Survey crews, fishing clubs and search teams use multirotors to carry two small loads out and drop them at different places. Today they land between drops or fit two droppers. They need one servo-driven payload dropper that bolts under the aircraft and lets go of two loads, one after the other, on command from a spare receiver channel. A load must not fall because the supply fails. Crews hang loads by rings or cord loops, and service the unit in the field with hex keys.

We sell from an online catalogue to drone shops and operators, who fit it to many airframes. It should sell at about 120 dollars, so parts and labour may cost 55 dollars at most.

We run a general small-parts shop with sheet, machining, printing and assembly work. Outside firms supply castings, mouldings, grinding, finishing, motors, electronics and fasteners.

| Need | Target or limit |
|---|---|
| Yearly volume | 1,500 |
| Payload, both loads together, hanging at rest | 14 kg |
| Rings or loops | up to 8 mm thick |
| Mass, without aircraft screws | 110 g at most |
| Room, without the lead | 100 mm long, 60 mm across, 45 mm below the mounting face |
| Aircraft face | M3 holes in two rows 6.5 mm apart; 15 to 45 mm between holes along a row |
| Supply | 4.8 to 6 V; full payload must release at 4.8 V |
| Signal | servo pulses of 1,000, 1,500 and 2,000 µs from a three-position switch |
| Receiver connection | three-way plug, 2.54 mm pitch, up to 200 mm away |
| Supply lost | both loads stay on |
| Weather | dry, outdoors, −10 to 50 °C |

# The design

## What 14 kg asks of a dropper

Both loads together weigh 14 × 9.81 = 137 N. The split between them is unknown, so each holding place must take all 137 N. The hard moment is the release, because the servo must then slide something out from under the load on a 4.8 V supply. A lost supply must not open anything, so the load must not push along the direction in which the release moves.

## One pin across two bays

A swinging hook for each load is the obvious layout. The load then tries to turn the hook, and only servo torque or an extra latch holds it. With a direct drive to each hook it also needs two actuators, and two standard-size servos of 57 g weigh 114 g, over the 110 g limit before there is a frame. A micro servo of about 0.2 N m could pull the 110 N worked out below only on a 1.8 mm lever, far too short for the travel.

I choose one steel pin sliding through three prongs in line. The gaps between them form two bays, and the loads hang across the pin. Drawing it back 12.7 mm frees the outer load, and a further 12.3 mm frees the inner one. With the aircraft level, the weight acts at right angles to the travel and cannot drive the pin back.

For 8 mm rings the bays are 9 mm wide, with 11 mm clear above the pin. The outer and middle prongs are 3.7 mm thick. At the middle and closed positions the tip stands 3.2 mm inside its prong.

## Fitting the servo into 100 by 45 mm

From the outer prong to the tail of the open pin is 69.5 mm. A 40.5 mm servo case in line behind it makes 110 mm, over the limit. Stood upright, the servo measures 55 mm over its ears, against 45 mm of height.

So the servo lies above the pin with its shaft across it. A horn points down from the shaft and a link joins it to the pin's tail. A pinion and rack would also give the stroke, but need a pinion of about 17 mm radius for an 84° swing, and teeth cut along the pin. A flat link costs less.

The crank radius is 18.2 mm, the link is 20.2 mm between eyes, and the pin runs 18.7 mm below the shaft. Turning the horn from −50° to 34° from plumb moves the pin 25 mm.

## The pull at the second drop

The worst point is the end of the second drop, with all 14 kg in the inner bay and the ring dragged against the guide. The horn is 43° back and the link leans 15.5°, so its pull also lifts the tail and wedges the pin in its guide. I take friction as 0.4 at the ring and 0.15 in the greased guide. The two guide reactions add up to about 369 N, so the pull is 0.4 × 137 + 0.15 × 369 = 110 N.

The lever there is 16.7 mm, so the torque is 110 × 0.0167 = 1.84 N m. The servo stalls at 2.35 N m on 4.8 V. I allow 90% of that for the moment of a drop, 2.1 N m. Its lasting torque, about 0.85 N m, would not do, but a drop is brief. The shaft and its two ball bearings carry the link's 114 N sideways, which needs an endurance test.

Grease matters. With friction of 0.25 at both places the torque reaches 2.35 N m, which is stall. A longer guide would wedge less, but at the closed end point the link's end is already within 2.5 mm of it. Lengthening it means moving the hook further out.

## Stopping the pin from jamming as it closes

When the pin closes from fully open, the link leans 20° and pushes the tail down with 0.37 of its thrust. The guide alone, touching the pin over 8.9 mm behind its tapered nose, would react with 7.9 times that. With dry friction of 0.4, the resistance is 0.4 × 7.9 × 0.37 = 1.17 times the thrust, so the pin locks.

A ramped block on the frame therefore carries the pin behind the guide. Its top lies 0.05 mm below the floor of the bores: higher would lift the pin, and much lower would let the tail drop. The link must pass over this block, so its pin end is 4.4 mm wide, inside the pin's 4.9 mm outline, and clears it by 4.9 / 2 − 2.2 = 0.25 mm when the pin rests on it.

## A frame cut from solid

The frame joins the flange, servo plate, hook and block in one piece of 7075-T6. The pin runs between the two rows of aircraft screws, but the outer prong is well beyond the flange. About the plate's narrow post beside the servo window, the load's moment is 137 N × 35 mm = 4.8 N m. I estimate a peak of 180 MPa with the servo bolted across the window, still to be tested, against a yield of about 500 MPa. 6061-T6 is a cheaper bar, but yields at 240 MPa, only 1.3 times that peak. Above people that leaves too little for swing or a hard pull-up. The servo is part of the structure, and the frame must not be load-tested without it.

Die casting would need a costly tool for 1,500 a year, and common casting alloys yield at about 160 MPa. Bent sheet gives no length for bores. Milling from flat bar in four set-ups needs no tool of its own. It asks for open pockets, internal radii, and relieved corners in the servo window.

The flange has four slots, 25 × 3.4 mm, in rows 6.5 mm apart. They take screws from 8 to 52 mm apart along a row.

## Pin, horn, link and bushes

The pin is 303 stainless, 4.9 mm in 5 mm bores. While it withdraws, its tip is free and the load may hang 9 mm out: 137 × 9 / 11.5 mm³ = 107 MPa, well below the yield of about 240 MPa. It is turned, centreless ground, then drilled, tapped and forked. Its nose tapers, so the ring slides off the last millimetre and the pin finds the next bore.

The horn is milled from 6061-T6 and broached for the servo's 25-tooth spline. The link is laser-cut from 1.5 mm sheet of the same alloy, with reamed eyes. It turns on two small turned bushes, each clamped by an M2 screw, so tightening the screw does not pinch the link. The horn's bush is stainless with a flange. The pin's is brass and needs no flange, because the fork already holds the link sideways.

## Buying the servo and leading its cable

I buy the servo complete, with metal gears, programmable end points and a stall cut-out. Parts for one of our own would cost about 40 dollars by my estimate, before tooling, and leave too little of the 55 dollars. The 260 mm lead reaches the receiver, and the spare length is folded and tied behind the servo, away from the linkage. The aircraft's regulator must give about 3.3 A at stall.

## Building and servicing it

The link, bush and screw go onto the horn first. The servo enters from the back of the frame and takes four M3 screws. Its end points are set and it is driven to open before the horn goes on. The spline seats the horn only every 14.4°, so all three positions must then be trimmed. The greased pin slides in from the hook end until its fork takes the link. The second bush and screw go in from the front. With them removed, the pin slides out at the hook end for cleaning. The ear, horn and pivot screws are thread-locked.

## Check against the brief

**Payload, 14 kg:** to be tested. For loads at rest the frame's yield is 500 / 180 = 2.8 times the estimated peak. The heavier load still belongs in the inner bay, where it bends the frame less. Before release, a pull test at twice the payload, 2 × 137 = 274 N in the outer bay with the servo bolted in, must show that its ears hold as well.

**Release at 4.8 V:** missed, as it depends on grease. With a greased guide and the friction assumed above it needs 1.84 of the 2.1 N m allowed, still to be tested; friction of 0.5 at the ring would need about 2.2 N m. With a dry guide I estimate that the servo stalls far below 14 kg, still to be tested. Grease gets lost in the field, so the guide and the middle prong must each have a self-lubricating bush that keeps friction to 0.15 when dry. With the prong left bare, an 8 mm ring in the outer bay would press on it with 161 N and on the guide with 24 N, and the first drop would need (0.4 × 137 + 0.4 × 161 + 0.15 × 24) N × 18 mm = 2.2 N m. The bushes' walls, their hold in the frame and their wear at the rims are to be worked out. The frame has to grow around them, as it is only 1.5 mm thick over the guide's bore, and 0.5 mm at the rounded tail end. A drill for wider seats must also pass the outer prong, so that bore has to be opened and lined too.

**Rings, 8 mm:** met, with 9 mm bays.

**Hex keys:** met for taking apart, but not for setting up a replacement servo. The servo, horn and pin come off with 1.3 and 2 mm keys.

**Mass:** met as drawn, 99 of 110 g. The missing bushes and the frame around them may add 11 g.

**Room:** met. Length is 90.7 of 100 mm over the horn and pin at their end points, width 50.7 of 60 mm and height 39 of 45 mm.

**Aircraft face:** hole spacing met, 8 to 52 mm for 15 to 45 mm. The inner row has only 3.3 mm between the flange and the servo's cover, so access to its screws and nuts is to be tested.

**Signal, plug and reach:** met for the three-way 2.54 mm plug and, with 260 mm of lead, the 200 mm reach. The three pulses give open, middle and closed only once trimmed, so the servo must have a programmable middle too.

**Supply lost:** not shown. In tilt or swing the ring can drag the pin with up to 0.4 × 137 = 55 N, and the greased bores resist with about 0.15 × 137 = 21 N. The unpowered servo must hold the other 34 N, or the pin needs a detent. This and creep under vibration are to be tested.

**Weather:** −10 to 50 °C is to be tested, chiefly the grease. The servo has no seals.

**Cost and volume:** not costed. Parts and labour must be added up from quotes. The bought servo, the laser-cut link and a frame without a casting tool serve the 55 dollars at 1,500 a year.

Two gaps remain. There is no mechanical stop, so a replacement servo must have its end points set before use. Spares must come preset with a marked horn, as stops on the frame would not trim the middle position. There is also no sensor to confirm a drop, and the buyer has yet to say whether crews need one.

These points are open and hold up its release:

- the pull test on the frame with its servo
- the bushes in the guide and the middle prong, which the model below doesn't have
- the costing, the servo's programmable middle, both gaps and the other tests named above

design.py (build123d, millimetres) builds the pieces and their assembly, and ends with product, the parts list, where each made piece names the folder of its shop programs. Its other words: bodies: what moves as one, the first standing still; joints: a tree, each at 0 in the pose drawn; loops: pins that close a linkage; cables: drawn only; order: each copy with the way it comes from, and how far; show: about six seconds of the product at work; stands: false if it is held, hung or bolted down; mounted: what a wall, door or bench holds; in_place: wound, tied or threaded where it sits; carries: the load of its use; yearly: how many are made in a year; spec: the ratings, loads, sizes and flows of such a product; drives: what moves each axis; tools: tool points with their payload; tolerances: datums, sizes and fits that matter, by piece.

FILE: design.py
"""Two-stage payload release for a multirotor: a standard servo draws a steel pin out of two bays in turn."""
from math import acos, asin, cos, degrees, hypot, radians, sin, tan

from build123d import *


# Frame. X runs along the pin, Y from the back of the plate toward the horn, Z up from the prong tips.
FRAME_L, FRAME_H = 89, 39
PLATE_L, PLATE_T, PLATE_LOW, PLATE_R = 56, 2.5, 10, 3
FLANGE_L, FLANGE_W, FLANGE_T, ROOT_R = 62, 15.7, 2.5, 0.5
SLOT_L, SLOT_W, SLOT_PITCH, SLOT_ROWS = 25, 3.4, 30, (5.4, 11.9)  # for M3 screws
HOOK_D, BAY, PRONG, GUIDE, BAY_Z = 12.5, 9, 3.7, 10, 15
BLEND_R, CORNER_R, NECK_R, EDGE, LEAD_IN = 3.2, 1, 2, 0.2, 0.3
REST_X, REST_L, REST_GAP, REST_END, REST_RAMP = 29.3, 16.1, 0.05, 1.1, 3.6
WINDOW_L, WINDOW_W, RELIEF_D, RELIEF_IN = 41.3, 21, 3.2, 1.1
PAD_H, PAD_GAP = 3.8, 4.2
PIN_Y, PIN_Z, BORE = 8, 6, 5
SERVO_X, SERVO_Z = 28, 24.7
EAR_HOLES, EAR_SCREW, EAR_SCREW_L, EAR_HEAD = (49.5, 10), 3, 8, (5.5, 1.2)  # standard-size servo pattern, M3
ARCH_R = BAY / 2 + PRONG
BAYS = (FRAME_L - ARCH_R - BAY - PRONG, FRAME_L - ARCH_R)
GUIDE_X = BAYS[0] - BAY / 2 - GUIDE
FLANGE_Z = FRAME_H - FLANGE_T
REST_H = PIN_Z - BORE / 2 - REST_GAP

# Linkage
PIN_D, PIN_REACH, PIN_TAIL, TAIL_R = 4.9, 40.5, 3.5, 1.8
PIN_NOSE = (1, 0.4)  # long, deep: the load's ring slides off this taper by itself
FORK_W, FORK_DEEP, FORK_OFF = 1.8, 3, 0.3  # the fork is off centre, so that its tapped cheek is the thicker
LINK_L, LINK_T, LINK_R = 20.2, 1.5, (3.3, 2.2)  # the small end stays inside the pin's outline, and so clears the rest
LINK_TAPER = 13  # from here on the link is as narrow as its small end, and passes the rest wherever the servo sits in its window
PIVOT, PIVOT_L, PIVOT_HOLE, PIVOT_HEAD = 2, 5, 2.1, (3.6, 1.3)
EYE, BUSH_D, BUSH_EDGE = 3, 2.95, 0.1
BUSH_L, BUSH_FLANGE, FORK_BUSH_L = 1.7, (4.8, 0.9), 3.1
HUB_D, HUB_Y, HUB_TOP, ARM_TOP = 10.2, 6.5, 12, 11.7
HORN_HOLES, ARM_ROOT, ARM_TIP, ARM_BLEND = (18.2, 21.2), 3.45, 2.6, 1.6
HORN_SLOT_X, HORN_SLOT = 10.7, (5, 2.6, 1.1)
HORN_SEAT, HORN_BORE, HORN_CLEAR, HORN_SCREW, HORN_SCREW_L = 11.25, 6, 3.2, 3, 6
SPLINE_PLAY, CHIP_ROOM = 0.015, 0.3  # CHIP_ROOM: under a blind broach
FORK_MOUTH = FORK_W / 2 + 0.5  # half its width at the tail's end, with the lead-in
LINK_Y = PIN_Y + FORK_OFF
ARM_Y = LINK_Y + BUSH_L / 2
# The horn's angle from plumb, toward the hook. At MIDDLE and CLOSED the pin stands 3 mm in a prong.
OPEN, MIDDLE, CLOSED = -50, -9, 34
LIMITS = (-52, 38)  # the end points set in the servo: the pin stays in its guide, and the link clear of it

# The bought servo's outside. Its parts have X along the case from its middle, and Z along the shaft, level with the frame's Y.
CASE_L, CASE_W, CASE_R, CASE_EDGE, DRAFT = 40.5, 20, 0.8, 0.4, 0.6
BASE, SEAM, SLEEVE_TOP, LEDGE, TOP = -35, -29.3, -6.8, 2.2, 5.5
CASE_HOLES, CASE_SCREW, CASE_HEAD, CASE_SINK = (35.5, 15), 2, (3.2, 1.3), (3.4, 1.4)
EAR_SPAN, EAR_W, EAR_T, EAR_R, EAR_EYE, EAR_SLIT, RIB = 55, 19.6, 2.7, 1.4, 4.2, 2.2, (1.2, 3.5, 1.6)
EAR_Z = -PAD_H - EAR_T
CROWN_W, CROWN_SLOPE, CROWN_STEP, CROWN_END, CROWN_R, CROWN_DRAFT = 16.8, (13.7, 19.6), 0.8, -19.8, 2.2, 2
RING_D, RING_H, RING_SLOPE = 12.4, 0.8, 45
PANEL_X, PANEL, GATE_MARK, GATE_PIP = 7, (11, 13.6, 0.8, 0.1), (6.3, 2.4, 0.2), 1
OUT_X, SHAFT_D, SHAFT_PLAY, SHAFT_Z, SHAFT_THREAD = -10, 6, 0.03, -3, 5.6
SPLINE_TEETH, SPLINE_D, SPLINE_ROOT, SPLINE_Z, SPLINE_LEAD = 25, 5.9, 5.4, (6.2, 10), 0.6  # standard 25T servo spline, 90 degree vees
SPLINE_TOP = SPLINE_Z[1]
LEAD_Z, WIRE_D = -29.7, 1.4
NECK, COLLAR, NOSE_L, NOSE_TAPER = (5.9, 3.1, 1.3), (6.8, 3.8, 0.8), 4.5, 1
PLUG, PLUG_PITCH, TIE_R, TIE_WIRE = (14, 7.9, 2.7), 2.54, 5.7, 1.3  # three-way servo plug

UP = (Align.CENTER, Align.CENTER, Align.MIN)
DOWN = (Align.CENTER, Align.CENTER, Align.MAX)
LOW = (Align.MIN, Align.MIN)


def level(z):
    return Plane.XY.offset(z)


def face_plane(y):
    """The frame's X and Z, at y; it looks toward the back."""
    return Plane.XZ.offset(-y)


def polar(r, angle):
    return r * cos(radians(angle)), r * sin(radians(angle))


def corners(sketch, *points):
    return [min(sketch.vertices(), key=lambda v: hypot(v.X - x, v.Y - y)) for x, y in points]


def turned(points):
    """A half section of (radius, z) points, to be revolved about Z."""
    with BuildSketch(Plane.XZ) as section:
        Polygon(*points, align=None)
    return section.sketch


# ---------------------------------------------------------------- frame

def bay_outlines():
    with BuildSketch() as bays:
        with Locations(*[(x, 0) for x in BAYS]):
            SlotOverall(2 * BAY_Z + BAY, BAY, rotation=90)
    return bays.sketch


def hook_outline():
    wall = BAYS[0] - ARCH_R
    with BuildSketch() as hook:
        with Locations((wall, 0)):
            Rectangle(FRAME_L - wall, BAY_Z, align=LOW)
        with Locations(*[(x, BAY_Z) for x in BAYS]):
            Circle(ARCH_R)
        with Locations((GUIDE_X, 0)):
            Rectangle(GUIDE, PLATE_LOW, align=LOW)
        fillet(corners(hook, (sum(BAYS) / 2, BAY_Z + ARCH_R), (wall, PLATE_LOW)), BLEND_R)
        fillet(corners(hook, (GUIDE_X, 0), (GUIDE_X, PLATE_LOW)), CORNER_R)
        add(bay_outlines(), mode=Mode.SUBTRACT)
    return hook.sketch


def plate_outline(neck_r=NECK_R):
    neck, gap = BAY_Z + ARCH_R, GUIDE_X - REST_X - REST_L
    with BuildSketch() as plate:
        Polygon((0, PLATE_LOW), (REST_X, PLATE_LOW), (REST_X, 0), (REST_X + REST_L, 0), (REST_X + REST_L, PLATE_LOW - gap / 2), (BAYS[0], PLATE_LOW - gap / 2),
                (BAYS[0], neck), (PLATE_L, neck), (PLATE_L, FLANGE_Z), (FLANGE_L, FLANGE_Z), (FLANGE_L, FRAME_H), (0, FRAME_H), align=None)
        fillet(corners(plate, (0, PLATE_LOW)), PLATE_R)
        fillet(corners(plate, (PLATE_L, neck)), BLEND_R)
        fillet(corners(plate, (REST_X, PLATE_LOW), (PLATE_L, FLANGE_Z)), neck_r)
        with Locations((GUIDE_X - gap / 2, PLATE_LOW - gap / 2)):
            Circle(gap / 2, mode=Mode.SUBTRACT)
        add(bay_outlines(), mode=Mode.SUBTRACT)
        add(hook_outline())
    return plate.sketch


def rest_outline():
    """The ramped block just under the pin. It carries the tail while the link pushes the pin out of its guide, so that the pin does not cock."""
    end = REST_X + REST_L
    with BuildSketch() as rest:
        Polygon((REST_X, 0), (end, 0), (end, REST_END), (end - REST_RAMP, REST_H), (REST_X + REST_RAMP, REST_H), (REST_X, REST_END), align=None)
    return rest.sketch


def flange_outline():
    with BuildSketch() as flange:
        with Locations((0, FLANGE_Z)):
            Rectangle(FLANGE_L, FLANGE_T, align=LOW)
    return flange.sketch


def flange_root():
    """The fillet between flange and plate, seen along X."""
    with BuildSketch(Plane.YZ) as root:
        with Locations((PLATE_T - EDGE, FLANGE_Z - ROOT_R)):
            Rectangle(ROOT_R + EDGE, ROOT_R, align=LOW)
        with Locations((PLATE_T + ROOT_R, FLANGE_Z - ROOT_R)):
            Circle(ROOT_R, mode=Mode.SUBTRACT)
    return root.sketch


def window_outline():
    with BuildSketch() as window:
        with Locations((SERVO_X, SERVO_Z)):
            Rectangle(WINDOW_L, WINDOW_W)
            with GridLocations(WINDOW_L - 2 * RELIEF_IN, WINDOW_W - 2 * RELIEF_IN, 2, 2):
                Circle(RELIEF_D / 2)
    return window.sketch


def pad_outlines():
    length, width = (PLATE_L - WINDOW_L) / 2, (CASE_W - PAD_GAP) / 2
    with BuildSketch() as pads:
        with Locations((SERVO_X, SERVO_Z)):
            with GridLocations(PLATE_L - length, CASE_W - width, 2, 2):
                RectangleRounded(length, width, CORNER_R)
    return pads.sketch


EAR_PLACES = [(SERVO_X + i * EAR_HOLES[0] / 2, SERVO_Z + k * EAR_HOLES[1] / 2) for i in (-1, 1) for k in (-1, 1)]
SLOT_PLACES = [(FLANGE_L / 2 + i * SLOT_PITCH / 2, y) for y in SLOT_ROWS for i in (-1, 1)]


def make_frame():
    with BuildPart() as frame:
        extrude(face_plane(0) * plate_outline(), -PLATE_T)
        chamfer([e for face in frame.faces().filter_by(Axis.Y) for e in face.edges()], EDGE)
        for outline, depth in ((hook_outline(), HOOK_D), (rest_outline(), HOOK_D), (flange_outline(), FLANGE_W)):
            extrude(face_plane(EDGE) * outline, EDGE - depth)
        chamfer(frame.edges().filter_by_position(Axis.Y, HOOK_D - 0.01, HOOK_D + 0.01), EDGE)
        chamfer(frame.faces().sort_by(Axis.Y)[-1].edges(), EDGE)
        add(extrude(flange_root(), FLANGE_L, mode=Mode.PRIVATE) & extrude(face_plane(0) * plate_outline(), -FLANGE_W, mode=Mode.PRIVATE))
        extrude(face_plane(EDGE) * pad_outlines(), PAD_H + EDGE)
        extrude(face_plane(0) * window_outline(), FLANGE_W, both=True, mode=Mode.SUBTRACT)
        with BuildSketch(level(FLANGE_Z)):
            with Locations(*SLOT_PLACES):
                SlotOverall(SLOT_L, SLOT_W)
        extrude(amount=FLANGE_T, mode=Mode.SUBTRACT)
        top = frame.faces().sort_by(Axis.Z)[-1]
        chamfer([*top.outer_wire().edges().filter_by(Axis.Y), *(e for w in top.inner_wires() for e in w.edges())], EDGE)
        for x, z in EAR_PLACES:
            for y, way in ((PLATE_T, 1), (-PAD_H, -1)):
                with Locations(Plane((x, y, z), z_dir=(0, way, 0))):
                    CounterSinkHole(EAR_SCREW / 2, EAR_SCREW / 2 + EDGE, PLATE_T + PAD_H, 90)
        with Locations(Plane((FRAME_L, PIN_Y, PIN_Z), z_dir=(1, 0, 0))):
            CounterSinkHole(BORE / 2, BORE / 2 + LEAD_IN, FRAME_L - GUIDE_X + 1, 90)
    return frame.part


# ---------------------------------------------------------------- linkage

def make_pin():
    """Along X, with the pivot at the origin."""
    r = PIN_D / 2
    with BuildPart() as pin:
        with BuildSketch() as section:
            Polygon((-PIN_TAIL, 0), (PIN_REACH, 0), (PIN_REACH, r - PIN_NOSE[1]), (PIN_REACH - PIN_NOSE[0], r), (-PIN_TAIL, r), align=None)
            fillet(corners(section, (-PIN_TAIL, r)), TAIL_R)
        revolve(axis=Axis.X)
        with BuildSketch(Plane.XZ):  # the fork, with a lead-in for the link
            with Locations((-PIN_TAIL, FORK_OFF)):
                Rectangle(PIN_TAIL + FORK_DEEP, FORK_W, align=(Align.MIN, Align.CENTER))
                Polygon((0, -FORK_MOUTH), (FORK_MOUTH, 0), (0, FORK_MOUTH), align=None)
        extrude(amount=r, both=True, mode=Mode.SUBTRACT)
        Cylinder(EYE / 2, PIN_D, align=UP, mode=Mode.SUBTRACT)
        Cylinder(PIVOT / 2, PIN_D, align=DOWN, mode=Mode.SUBTRACT)
    return pin.part


def tapered(r0, r1, length):
    """Two circles on X and the tangents between them."""
    lean = degrees(acos((r0 - r1) / length))
    (x0, y0), (x1, y1) = polar(r0, lean), polar(r1, lean)
    with BuildSketch() as bar:
        with BuildLine():
            ThreePointArc((x0, y0), (-r0, 0), (x0, -y0))
            Line((x0, -y0), (length + x1, -y1))
            ThreePointArc((length + x1, -y1), (length + r1, 0), (length + x1, y1))
            Line((length + x1, y1), (x0, y0))
        make_face()
    return bar.sketch


def link_outline():
    with BuildSketch() as link:
        add(tapered(*LINK_R, LINK_TAPER))
        with Locations((LINK_L / 2, 0)):
            SlotCenterToCenter(LINK_L, 2 * LINK_R[1])
    return link.sketch


def make_link():
    with BuildPart() as link:
        extrude(link_outline(), LINK_T)
        with Locations((0, 0, LINK_T), (LINK_L, 0, LINK_T)):
            Hole(EYE / 2)
    return link.part


def make_fork_bush():
    """It goes in through the fork's near cheek and lines the link's eye up; its screw clamps it on the far cheek."""
    with BuildPart() as bush:
        with BuildSketch(Plane.XZ):
            bore, journal = PIVOT_HOLE / 2, BUSH_D / 2
            Polygon((bore, 0), (journal - BUSH_EDGE, 0), (journal, LEAD_IN), (journal, FORK_BUSH_L - LEAD_IN), (journal - BUSH_EDGE, FORK_BUSH_L), (bore, FORK_BUSH_L), align=None)
        revolve(axis=Axis.Z)
    return bush.part


def make_horn_bush():  # its flange keeps the link on
    bore, journal, flange = PIVOT_HOLE / 2, BUSH_D / 2, BUSH_FLANGE[0] / 2
    with BuildPart() as bush:
        revolve(turned([(bore, -BUSH_FLANGE[1]), (flange, -BUSH_FLANGE[1]), (flange, 0), (journal, 0), (journal, BUSH_L - LEAD_IN), (journal - BUSH_EDGE, BUSH_L), (bore, BUSH_L)]), Axis.Z)
    return bush.part


def horn_outline():
    with BuildSketch() as horn:
        add(tapered(ARM_ROOT, ARM_TIP, HORN_HOLES[1]))
        Circle(HUB_D / 2)
        fillet(corners(horn, (ARM_ROOT, ARM_ROOT), (ARM_ROOT, -ARM_ROOT)), ARM_BLEND)
    return horn.sketch


def horn_slot():
    with BuildSketch() as slot:
        with Locations((HORN_SLOT_X, 0)):
            RectangleRounded(*HORN_SLOT)
    return slot.sketch


def spline(play=0.0):
    """The corners of the 25T spline; with play, of the horn's socket."""
    pitch, crest, root = 360 / SPLINE_TEETH, SPLINE_D / 2 + play, SPLINE_ROOT / 2 + play
    return [polar(r, (k + part) * pitch) for k in range(SPLINE_TEETH) for r, part in ((crest, -0.075), (crest, 0.075), (root, 0.425), (root, 0.575))]


def make_horn():
    hub = HUB_D / 2
    with BuildPart() as horn:
        extrude(level(ARM_Y) * horn_outline(), ARM_TOP - ARM_Y)
        extrude(level(ARM_Y) * horn_slot(), ARM_TOP - ARM_Y, mode=Mode.SUBTRACT)
        chamfer(horn.faces().sort_by(Axis.Z)[-1].edges(), EDGE)
        revolve(turned([(0, HUB_Y), (hub - EDGE, HUB_Y), (hub, HUB_Y + EDGE), (hub, HUB_TOP - EDGE), (hub - EDGE, HUB_TOP), (0, HUB_TOP)]), Axis.Z)
        with Locations((0, 0, HUB_TOP)):
            CounterBoreHole(HORN_CLEAR / 2, HORN_BORE / 2, HUB_TOP - HORN_SEAT)
        with BuildSketch(level(HUB_Y)):
            Polygon(*spline(SPLINE_PLAY), align=None)
        extrude(amount=SPLINE_TOP - CHIP_ROOM - HUB_Y, mode=Mode.SUBTRACT)
        with Locations((0, 0, HUB_Y)):
            Cylinder(SPLINE_ROOT / 2, SPLINE_TOP - HUB_Y, align=UP, mode=Mode.SUBTRACT)
            Cone(SPLINE_D / 2 + EDGE, SPLINE_D / 2 - LEAD_IN, EDGE + LEAD_IN, align=UP, mode=Mode.SUBTRACT)
        with Locations(*[(x, 0, ARM_TOP) for x in HORN_HOLES]):
            CounterSinkHole(PIVOT / 2, PIVOT / 2 + EDGE, counter_sink_angle=90)
    return horn.part


# ---------------------------------------------------------------- the servo: one bought unit, whose motor, gears, bearings, sensor and board are not drawn

CASE_PLACES = [(i * CASE_HOLES[0] / 2, k * CASE_HOLES[1] / 2) for i in (-1, 1) for k in (-1, 1)]


def case_outline():
    with BuildSketch() as case:
        RectangleRounded(CASE_L, CASE_W, CASE_R)
    return case.sketch


def lead_notch():
    """The neck of the strain relief, seen along X."""
    with BuildSketch(Plane.YZ.offset(-CASE_L / 2)) as notch:
        with Locations((0, LEAD_Z)):
            Rectangle(*NECK[:2])
    return notch.sketch


def make_sleeve():
    with BuildPart() as sleeve:
        extrude(level(SEAM) * case_outline(), SLEEVE_TOP - SEAM)
        extrude(lead_notch(), NECK[2], mode=Mode.SUBTRACT)
    return sleeve.part


def crown():
    """The gear cover's raised top, which stands through the frame's window."""
    step, half = TOP - CROWN_STEP, CROWN_W / 2
    foot = half + (TOP - LEDGE) * tan(radians(CROWN_DRAFT))
    with BuildPart() as part:
        with BuildSketch(Plane.XZ) as side:
            Polygon((CROWN_END, LEDGE), (CROWN_SLOPE[1], LEDGE), (CROWN_SLOPE[0], TOP), (OUT_X, TOP), (OUT_X, step), (CROWN_END, step), align=None)
            fillet(corners(side, (CROWN_END, step)), CROWN_R)
        extrude(amount=CASE_W / 2, both=True)
        with BuildSketch(Plane.YZ):
            Polygon((-foot, LEDGE), (foot, LEDGE), (half, TOP), (-half, TOP), align=None)
        extrude(amount=CASE_L, both=True, mode=Mode.INTERSECT)
        with BuildSketch(level(step)):
            with Locations((OUT_X, 0)):
                Circle(half - EDGE / 2)
        extrude(amount=CROWN_STEP, taper=CROWN_DRAFT)
        with BuildSketch(level(TOP)):
            with Locations((OUT_X, 0)):
                Circle(RING_D / 2)
        extrude(amount=RING_H, taper=RING_SLOPE)
        with BuildSketch(level(TOP)):
            with Locations((PANEL_X, 0)):
                RectangleRounded(*PANEL[:3])
        extrude(amount=-PANEL[3], mode=Mode.SUBTRACT)
        with BuildSketch(level(TOP)):
            with Locations((GATE_MARK[0], 0)):
                Circle(GATE_MARK[1] / 2)
                Circle(GATE_PIP / 2, mode=Mode.SUBTRACT)
        extrude(amount=-GATE_MARK[2] - PANEL[3], mode=Mode.SUBTRACT)
    return part.part


def ears():
    with BuildPart() as part:
        with BuildSketch(level(EAR_Z)):
            RectangleRounded(EAR_SPAN, EAR_W, EAR_R)
        extrude(amount=EAR_T)
        fillet(part.edges().filter_by(Plane.XY), EDGE)
        with BuildSketch(level(EAR_Z)):
            with GridLocations(*EAR_HOLES, 2, 2):
                Circle(EAR_EYE / 2)
            with GridLocations(EAR_SPAN, EAR_HOLES[1], 2, 2):
                Rectangle(EAR_SPAN - EAR_HOLES[0], EAR_SLIT)
        extrude(amount=EAR_T, mode=Mode.SUBTRACT)
        with BuildSketch(Plane.XZ):
            end = CASE_L / 2 - EDGE
            Polygon((-end - RIB[1], -PAD_H), (end + RIB[1], -PAD_H), (end, RIB[2] - PAD_H), (-end, RIB[2] - PAD_H), align=None)
        extrude(amount=RIB[0] / 2, both=True)
    return part.part


def make_gear_cover():
    with BuildPart() as cover:
        extrude(level(SLEEVE_TOP) * case_outline(), LEDGE - SLEEVE_TOP, taper=DRAFT)
        fillet(cover.faces().sort_by(Axis.Z)[-1].edges(), EDGE)
        add([crown(), ears()])
        with Locations((OUT_X, 0, TOP + RING_H)):
            Hole((SHAFT_D + SHAFT_PLAY) / 2, TOP + RING_H - SHAFT_Z)
    return cover.part


def make_output_shaft():
    r = SHAFT_D / 2
    with BuildPart() as shaft:
        with BuildSketch(level(SPLINE_Z[0])):
            Polygon(*spline(), align=None)
        extrude(amount=SPLINE_TOP - SPLINE_Z[0])
        end = SPLINE_D / 2 - SPLINE_LEAD
        revolve(turned([(end, SPLINE_TOP), (r, SPLINE_TOP), (r, SPLINE_TOP + end - r)]), Axis.Z, mode=Mode.SUBTRACT)
        with Locations((0, 0, SHAFT_Z)):
            Cylinder(r, SPLINE_Z[0] - SHAFT_Z, align=UP)
        with Locations((0, 0, SPLINE_TOP)):
            Hole(HORN_SCREW / 2, SHAFT_THREAD)
    return shaft.part


def make_bottom_cover():
    with BuildPart() as cover:
        extrude(level(SEAM) * case_outline(), BASE - SEAM, taper=DRAFT)
        fillet(cover.faces().sort_by(Axis.Z)[0].edges(), CASE_EDGE)
        with Locations(*[Plane((x, y, BASE), z_dir=(0, 0, -1)) for x, y in CASE_PLACES]):
            CounterBoreHole(CASE_SCREW / 2, CASE_SINK[0] / 2, CASE_SINK[1], SEAM - BASE)
        extrude(lead_notch(), NECK[2], mode=Mode.SUBTRACT)
    return cover.part


def make_case_screw():  # drawn as far as the sleeve
    return screw(CASE_SCREW, SEAM - BASE - CASE_SINK[1], *CASE_HEAD, "pan", 1.9)


def make_strain_relief():
    """Along X, with the case's outer face at the origin."""
    with BuildPart() as relief:
        with BuildSketch(Plane.YZ):
            Rectangle(*NECK[:2])
        extrude(amount=NECK[2])
        with BuildSketch(Plane.YZ):
            RectangleRounded(*COLLAR[:2], 0.5)
        extrude(amount=-COLLAR[2])
        with BuildSketch(Plane.YZ.offset(-COLLAR[2])):
            RectangleRounded(NECK[0] + EDGE, NECK[1] + EDGE, 0.5)
        extrude(amount=-NOSE_L, taper=NOSE_TAPER)
        with BuildSketch(Plane.YZ):
            SlotOverall(3 * WIRE_D, WIRE_D)
        extrude(amount=10, both=True, mode=Mode.SUBTRACT)
    return relief.part


# ---------------------------------------------------------------- other bought parts

def screw(d, length, head, height, kind, drive):
    """A cap, button or pan head screw; drive is its key's size across flats, or the span of a pan head's cross."""
    with BuildPart() as part:
        with BuildSketch(Plane.XZ):
            with BuildLine():
                rim = {"cap": 0.75, "button": 0.15, "pan": 0.5}[kind] * height
                flat = head / 2 - height + rim if kind == "cap" else 0.62 * drive
                Polyline((flat, height), (0, height), (0, -length), (0.38 * d, -length), (d / 2, 0.12 * d - length), (d / 2, 0), (head / 2, 0), (head / 2, rim))
                Line((head / 2, rim), (flat, height)) if kind == "cap" else RadiusArc((head / 2, rim), (flat, height), -0.55 * head)
            make_face()
        revolve(axis=Axis.Z)
        with BuildSketch(level(height)):
            if kind == "pan":
                Rectangle(drive, 0.25 * d)
                Rectangle(0.25 * d, drive)
            else:
                RegularPolygon(drive / 2, 6, major_radius=False)
        extrude(amount=-0.7 * height, mode=Mode.SUBTRACT)
    return part.part


def make_ear_screw():
    return screw(EAR_SCREW, EAR_SCREW_L, *EAR_HEAD, "cap", 2)


def make_horn_screw():
    return screw(HORN_SCREW, HORN_SCREW_L, 5.7, 1.65, "button", 2)


def make_pivot_screw():
    return screw(PIVOT, PIVOT_L, *PIVOT_HEAD, "button", 1.3)


def make_plug():
    """Along X from the end where the wires enter."""
    length, width, height = PLUG
    with BuildPart() as plug:
        Box(*PLUG, align=(Align.MIN, Align.CENTER, Align.CENTER))
        chamfer(plug.edges().filter_by(Axis.X).group_by(Axis.Z)[0], 0.5)
        with GridLocations(0, PLUG_PITCH, 1, 3):
            Box(8, 1.9, 1.7, mode=Mode.SUBTRACT)
            with Locations((length, 0, 0)):
                Box(10, 1, 1, mode=Mode.SUBTRACT)
            with Locations((0.55 * length, 0, height / 2)):
                Box(3, 1.5, 1, mode=Mode.SUBTRACT)
    return plug.part


def make_tie():
    """A loop round the folded lead, with its twisted end on +X."""
    with BuildPart() as tie:
        Torus(TIE_R, TIE_WIRE / 2, rotation=(0, 0, 180))
        with BuildSketch(Plane.YZ.offset(TIE_R - 0.2)):
            SlotOverall(2.3 * TIE_WIRE, 1.2 * TIE_WIRE)
        extrude(amount=3.5)
        fillet(tie.faces().sort_by(Axis.X)[-1].edges(), 0.7)
    return tie.part


# ---------------------------------------------------------------- places

def in_servo(x=0.0, y=0.0, z=0.0, angle=0.0):
    return Location((SERVO_X, 0, SERVO_Z), (-90, 0, 0)) * Location((x, y, z), (0, 0, angle))


def spot(x, y, z):
    """A point of the servo, in the frame."""
    return [SERVO_X + x, z, SERVO_Z - y]


def linkage(angle):
    """With the horn at this angle from plumb: the crank pin in the servo's X and Y, the link's angle, and the wrist."""
    x, y = polar(HORN_HOLES[0], 90 - angle)
    lean = degrees(asin((SERVO_Z - PIN_Z - y) / LINK_L))
    return (OUT_X + x, y), lean, (OUT_X + x + polar(LINK_L, lean)[0], SERVO_Z - PIN_Z)


FLIP = Rot(180, 0, 0)
HORN_ANGLE = 90 - OPEN
CRANK, LINK_ANGLE, WRIST = linkage(OPEN)


def stroke(angle):
    return round(linkage(angle)[2][0] - WRIST[0], 2)


# The 260 mm lead, folded into a hank: points of its middle wire, each with the way from the orange wire to the brown one.
HANK = (
    (-1, -33.5, 23.5, -0.7, 0.7, 0.3), (-4, -38.5, 23.5, -0.8, 0.5, 0.3), (-7.5, -45, 22, -0.8, 0.6, 0.1), (-9.5, -52, 23, -0.8, 0.5, 0.4),
    (-11, -56.5, 22.5, -0.8, 0.3, 0.5), (-13, -57, 20, -0.8, 0.3, 0.5), (-13.5, -53.5, 18.5, -0.8, 0.4, 0.4), (-10, -43, 18.5, -0.8, 0.6, 0.2),
    (-8, -35, 20.5, -0.8, 0.5, 0.4), (-5.5, -30.5, 21.5, -0.7, 0.5, 0.5), (-2.5, -30.5, 21.5, -0.8, 0.6, 0.2), (-3, -35.5, 21, -0.8, 0.6, -0.1),
    (-6.5, -45, 20, -0.8, 0.6, -0.2), (-7.5, -54.5, 20, -0.9, 0.4, 0.3), (-8.5, -61, 20, -0.9, 0.3, 0.4), (-10.5, -62.5, 17.5, -0.9, 0.3, 0.4),
    (-11.5, -59, 15.5, -0.9, 0.4, 0.3), (-11.5, -49, 15, -0.8, 0.5, -0.2), (-12, -42.5, 18.5, -0.4, 0.7, -0.6), (-11.5, -38.5, 24, 0, 0.8, -0.6),
    (-9.5, -35, 26.5, 0.1, 0.8, -0.5), (-7, -35, 26, 0.1, 0.8, -0.5), (-7, -39, 24, 0, 0.7, -0.7), (-9, -44, 22.5, -0.3, 0.4, -0.8),
    (-12.5, -51, 23.5, -0.2, 0.3, -0.9), (-14.5, -57.5, 23, -0.3, 0.6, -0.8), (-13.5, -63.5, 20, -0.4, 0.7, -0.6), (-10, -66, 17, -0.5, 0.8, -0.4),
    (-6.5, -63.5, 15.5, -0.7, 0.7, 0.2), (-6, -56.5, 15.5, -1, 0.3, 0), (-7.5, -47, 17.5, -0.7, 0.6, -0.3), (-6, -41, 18, -0.6, 0.7, -0.4),
    (-4, -36, 17, -0.6, 0.7, -0.4), (-1, -35.5, 14.5, -0.6, 0.5, -0.6), (-2, -38.5, 13.5, -0.5, 0.5, -0.7), (-5, -43, 15, -0.4, 0.4, -0.8),
    (-7, -46.5, 14.5, -0.2, 0.1, -1),
)
PLUG_PLACE = Plane((-10, -50, 12), x_dir=(-0.4, -0.9, 0.15), z_dir=Vector(-0.4, -0.9, 0.15).cross(Vector(-0.6, 0.15, -0.8)))
TIE_PLACE = Plane((-8.8, -45.2, 18.7), x_dir=(0.6, -0.3, -0.75), z_dir=Vector(0.6, -0.3, -0.75).cross(Vector(0.75, -0.25, 0.7)))


def lead(k):
    """The way of the orange (-1), red (0) or brown (1) wire, from the servo's case to the plug."""
    ends = [(spot(x - CASE_L / 2, -k * WIRE_D, LEAD_Z), (-1, 0, 0)) for x in (NECK[2], -COLLAR[2] - NOSE_L)]
    plug = PLUG_PLACE.from_local_coords((0.5, k * PLUG_PITCH, 0))
    points = [Vector(ends[-1][0]), *(Vector(row[:3]) + Vector(row[3:]).normalized() * k * WIRE_D for row in HANK), plug]
    folds = [(b, ((b - a).normalized() + (c - b).normalized()).normalized()) for a, b, c in zip(points, points[1:], points[2:])]
    return [["frame", list(point), list(way)] for point, way in (*ends, *folds, (plug, PLUG_PLACE.x_dir))]


if __name__ == "__main__":
    ear_screw, case_screw, pivot_screw = make_ear_screw(), make_case_screw(), make_pivot_screw()
    assembly = Compound(children=[
        Location() * make_frame(),  # Frame-1
        in_servo(*WRIST, PIN_Y) * make_pin(),  # Release pin-1
        in_servo(*CRANK, LINK_Y - LINK_T / 2, LINK_ANGLE) * make_link(),  # Link-1
        in_servo(OUT_X, angle=HORN_ANGLE) * make_horn(),  # Horn-1
        in_servo(OUT_X, 0, HORN_SEAT) * make_horn_screw(),  # Horn screw, thread lock-1
        in_servo(*CRANK, ARM_Y - BUSH_L) * make_horn_bush(),  # Horn bush-1
        in_servo(*WRIST, LINK_Y - FORK_W / 2) * make_fork_bush(),  # Fork bush-1
        in_servo(*CRANK, ARM_Y - BUSH_L - BUSH_FLANGE[1]) * FLIP * pivot_screw,  # Pivot screw, thread lock-1
        in_servo(*WRIST, LINK_Y - FORK_W / 2 + FORK_BUSH_L) * pivot_screw,  # Pivot screw, thread lock-2
        *[Location((x, EAR_Z, z), (90, 0, 0)) * ear_screw for x, z in EAR_PLACES],  # Ear screw, thread lock
        in_servo() * make_gear_cover(),  # Gear cover-1
        in_servo(OUT_X, angle=HORN_ANGLE) * make_output_shaft(),  # Output shaft-1
        in_servo() * make_sleeve(),  # Sleeve-1
        in_servo() * make_bottom_cover(),  # Bottom cover-1
        *[in_servo(x, y, BASE + CASE_SINK[1]) * FLIP * case_screw for x, y in CASE_PLACES],  # Case screw
        in_servo(-CASE_L / 2, 0, LEAD_Z) * make_strain_relief(),  # Strain relief-1
        Location(PLUG_PLACE) * make_plug(),  # Servo plug-1
        Location(TIE_PLACE) * make_tie(),  # Twist tie-1
    ])


def made(folder, material, finish):
    return {"folder": folder, "material": material, "finish": finish}


def of_servo(material, finish, grams):
    return {"bought": SERVO, "material": material, "finish": finish, "grams": grams}


def thread(d, pitch, length, male=True, top=0):
    return [{"male": male, "d": d, "pitch": pitch, "from": [0, 0, top], "to": [0, 0, top - length]}]


def put(*copies, way=None, travel=30):
    return {"put": list(copies), **({"from": way, "travel": travel} if way else {})}


def numbered(name, count):
    return [f"{name}-{k + 1}" for k in range(count)]


FRONT, BACK = [0, 1, 0], [0, -1, 0]
VOLTS, STALL, LOW_STALL, SPEED, PAYLOAD = 6, 2.55, 2.35, 333, 14
RATED, STALL_AMPS = 0.85, 3.3  # lasting N m and A at stall: estimates
SHORT_TIME = 0.9 * LOW_STALL  # N m on the lowest supply at a tenth of its speed, for the moment of a drop
SERVO = (f"digital standard servo {CASE_L} x {CASE_W} x {TOP - BASE}, metal gears, two ball bearings, potentiometer, 25T, 4.8 to {VOLTS} V, "
         f"{STALL} N m at {STALL_AMPS} A, programmable end points, stall cut-out")
WEIGHT = round(9.81 * PAYLOAD)
PULL = 110  # N that draw the pin from under WEIGHT, just before the ring leaves it: friction 0.15 in the greased guide, 0.4 at the ring

product = {
    "name": "Two-stage servo payload release",
    "yearly": 1500,
    "pieces": {
        "Frame": made("frame", "aluminium 7075-T6", "#33363d anodised aluminium"),
        "Release pin": made("release_pin", "stainless steel 303", "stainless steel"),
        "Link": made("link", "aluminium 6061-T6", "#2b2d33 anodised aluminium"),
        "Horn": made("horn", "aluminium 6061-T6", "#33363d anodised aluminium"),
        "Horn bush": made("horn_bush", "stainless steel 303", "stainless steel"),
        "Fork bush": made("fork_bush", "brass C360", "brass"),
        "Gear cover": of_servo("PA6-GF30", "#2f3138 plastic", 20),
        "Output shaft": {**of_servo("steel", "steel", 2.4), "threads": thread(HORN_SCREW, 0.5, SHAFT_THREAD, False, SPLINE_TOP)},
        "Sleeve": of_servo("aluminium 6063-T6", "#1478e6 anodised aluminium", 26),
        "Bottom cover": of_servo("PA6-GF30", "#383a43 plastic", 7.3),
        "Case screw": of_servo("steel", "blackened steel", 0.15),
        "Strain relief": of_servo("rubber CR", "black rubber", 0.2),
        "Servo plug": {"bought": "servo plug, 3-way 2.54 mm, keyed, gold contacts, 3.5 A", "finish": "black plastic", "grams": 0.5},
        "Twist tie": {"bought": "twist tie, PVC-covered wire", "finish": "black plastic", "grams": 0.1},
        "Ear screw, thread lock": {"bought": "extra low head socket screw M3 x 8", "material": "stainless steel 304", "finish": "stainless steel", "threads": thread(EAR_SCREW, 0.5, EAR_SCREW_L)},
        "Horn screw, thread lock": {"bought": "ISO7380 M3x6", "finish": "stainless steel"},
        "Pivot screw, thread lock": {"bought": "button head socket screw M2 x 5", "material": "stainless steel 304", "finish": "stainless steel", "threads": thread(PIVOT, 0.4, PIVOT_L)},
    },
    "bodies": {
        "frame": ["Frame-1"],
        "servo": ["Output shaft-1", "Horn-1", "Horn screw, thread lock-1", "Horn bush-1", "Pivot screw, thread lock-1"],
        "link": ["Link-1"],
        "pin": ["Release pin-1", "Fork bush-1", "Pivot screw, thread lock-2"],
    },
    "joints": [
        {"name": "servo", "type": "hinge", "on": "frame", "moves": "servo", "at": spot(OUT_X, 0, 0), "axis": BACK, "range": [limit - OPEN for limit in LIMITS]},
        {"name": "link", "type": "hinge", "on": "servo", "moves": "link", "at": spot(*CRANK, LINK_Y), "axis": BACK},
        {"name": "pin", "type": "slide", "on": "frame", "moves": "pin", "at": [GUIDE_X + GUIDE / 2, PIN_Y, PIN_Z], "axis": [1, 0, 0], "range": [stroke(limit) for limit in LIMITS]},
    ],
    "loops": [{"between": ["link", "pin"], "at": spot(*WRIST, LINK_Y), "axis": BACK}],
    "drives": [{"joint": "servo", "by": ["Gear cover-1", "Output shaft-1"], "rated": RATED, "peak": STALL, "speed": SPEED, "brake": False}],
    "tools": [{"on": "Release pin-1", "at": [SERVO_X + WRIST[0] + PIN_REACH, PIN_Y, PIN_Z], "payload_kg": PAYLOAD}],
    # Rail: 4.8 to 6 V, 3.3 A at stall, from the aircraft's regulator by the red and brown 22 AWG wires. Motor, sensor and their driver are inside the servo.
    # Command: pulses of 1000, 1500 and 2000 us on the orange wire give OPEN, MIDDLE and CLOSED; any shorter or longer pulse ends at LIMITS.
    # There is no brake and no stop button; the servo cuts its motor when it stalls, and the user sets the receiver's failsafe to CLOSED.
    "cables": [{"d": WIRE_D, "finish": f"{colour} plastic", "through": lead(k)} for k, colour in ((-1, "#f5a03c"), (0, "#e0403a"), (1, "#5a3a32"))],
    # The servo's end points are set before the horn goes on. Its lead comes with the plug crimped on. Pivots, rest and bores are greased
    "order": [
        {"group": "crank", "steps": [put("Horn-1"), put("Link-1", way=BACK, travel=6), put("Horn bush-1", way=BACK, travel=6),
                                     put("Pivot screw, thread lock-1", way=BACK, travel=8)]},
        put("Frame-1"),
        put("Gear cover-1", "Output shaft-1", "Sleeve-1", "Bottom cover-1", *numbered("Case screw", 4), "Strain relief-1", way=BACK, travel=20),
        put(*numbered("Ear screw, thread lock", 4), way=BACK, travel=40),
        put("@crank", way=FRONT, travel=15),
        put("Horn screw, thread lock-1", way=FRONT, travel=12),
        put("Release pin-1", way=[1, 0, 0], travel=75),
        put("Fork bush-1", way=FRONT, travel=12),
        put("Pivot screw, thread lock-2", way=FRONT, travel=12),
        put("Servo plug-1", way=[0, 0, -1], travel=15),
        {"put": ["Twist tie-1"], "in_place": "tied"},
    ],
    "show": [
        {"move": {"servo": MIDDLE - OPEN}, "seconds": 1.2},  # the inner bay is shut on its load
        {"move": {"servo": CLOSED - OPEN}, "seconds": 1.4},  # the outer bay too
        {"move": {"servo": CLOSED - OPEN}, "seconds": 0.6},
        {"move": {"servo": MIDDLE - OPEN}, "seconds": 1.2},  # first drop
        {"move": {"servo": MIDDLE - OPEN}, "seconds": 0.6},
        {"move": {"servo": 0}, "seconds": 1},  # second drop
    ],
    # The rest is held to the bore, so that it neither lifts the pin nor lets its tail drop.
    "tolerances": {"Frame": {"general": "ISO 2768-mK", "datums": [[PLATE_L / 2, 0, FLANGE_Z], [GUIDE_X + GUIDE / 2, PIN_Y, PIN_Z]],
                             "features": [{"at": [GUIDE_X + GUIDE / 2, PIN_Y, PIN_Z], "size": "H8"}, {"at": [REST_X + REST_L / 2, PIN_Y, REST_H], "place": REST_GAP}]}},
    "stands": False,
    "mounted": ["Frame-1"],  # by four M3 x 10 screws and nuts, which are packed loose and not drawn
    "carries": [{"on": ["Release pin-1"], "newtons": WEIGHT}],
    "spec": {
        "grams": 99, "volts": VOLTS,
        "use": "vehicle, outdoor",  # an aircraft, flown in dry weather: the servo has no seals
        "celsius": [-10, 50],
        "loads": [{"on": "Frame-1", "newtons": WEIGHT, "way": [0, 0, -1], "at": [FRAME_L - PRONG / 2, PIN_Y, PIN_Z - BORE / 2]}],
        "work": [{"drive": "servo", "by": "motor", "out": "pin", "travel": stroke(CLOSED), "newtons": PULL, "rated": round(1000 * SHORT_TIME)}],
    },
}
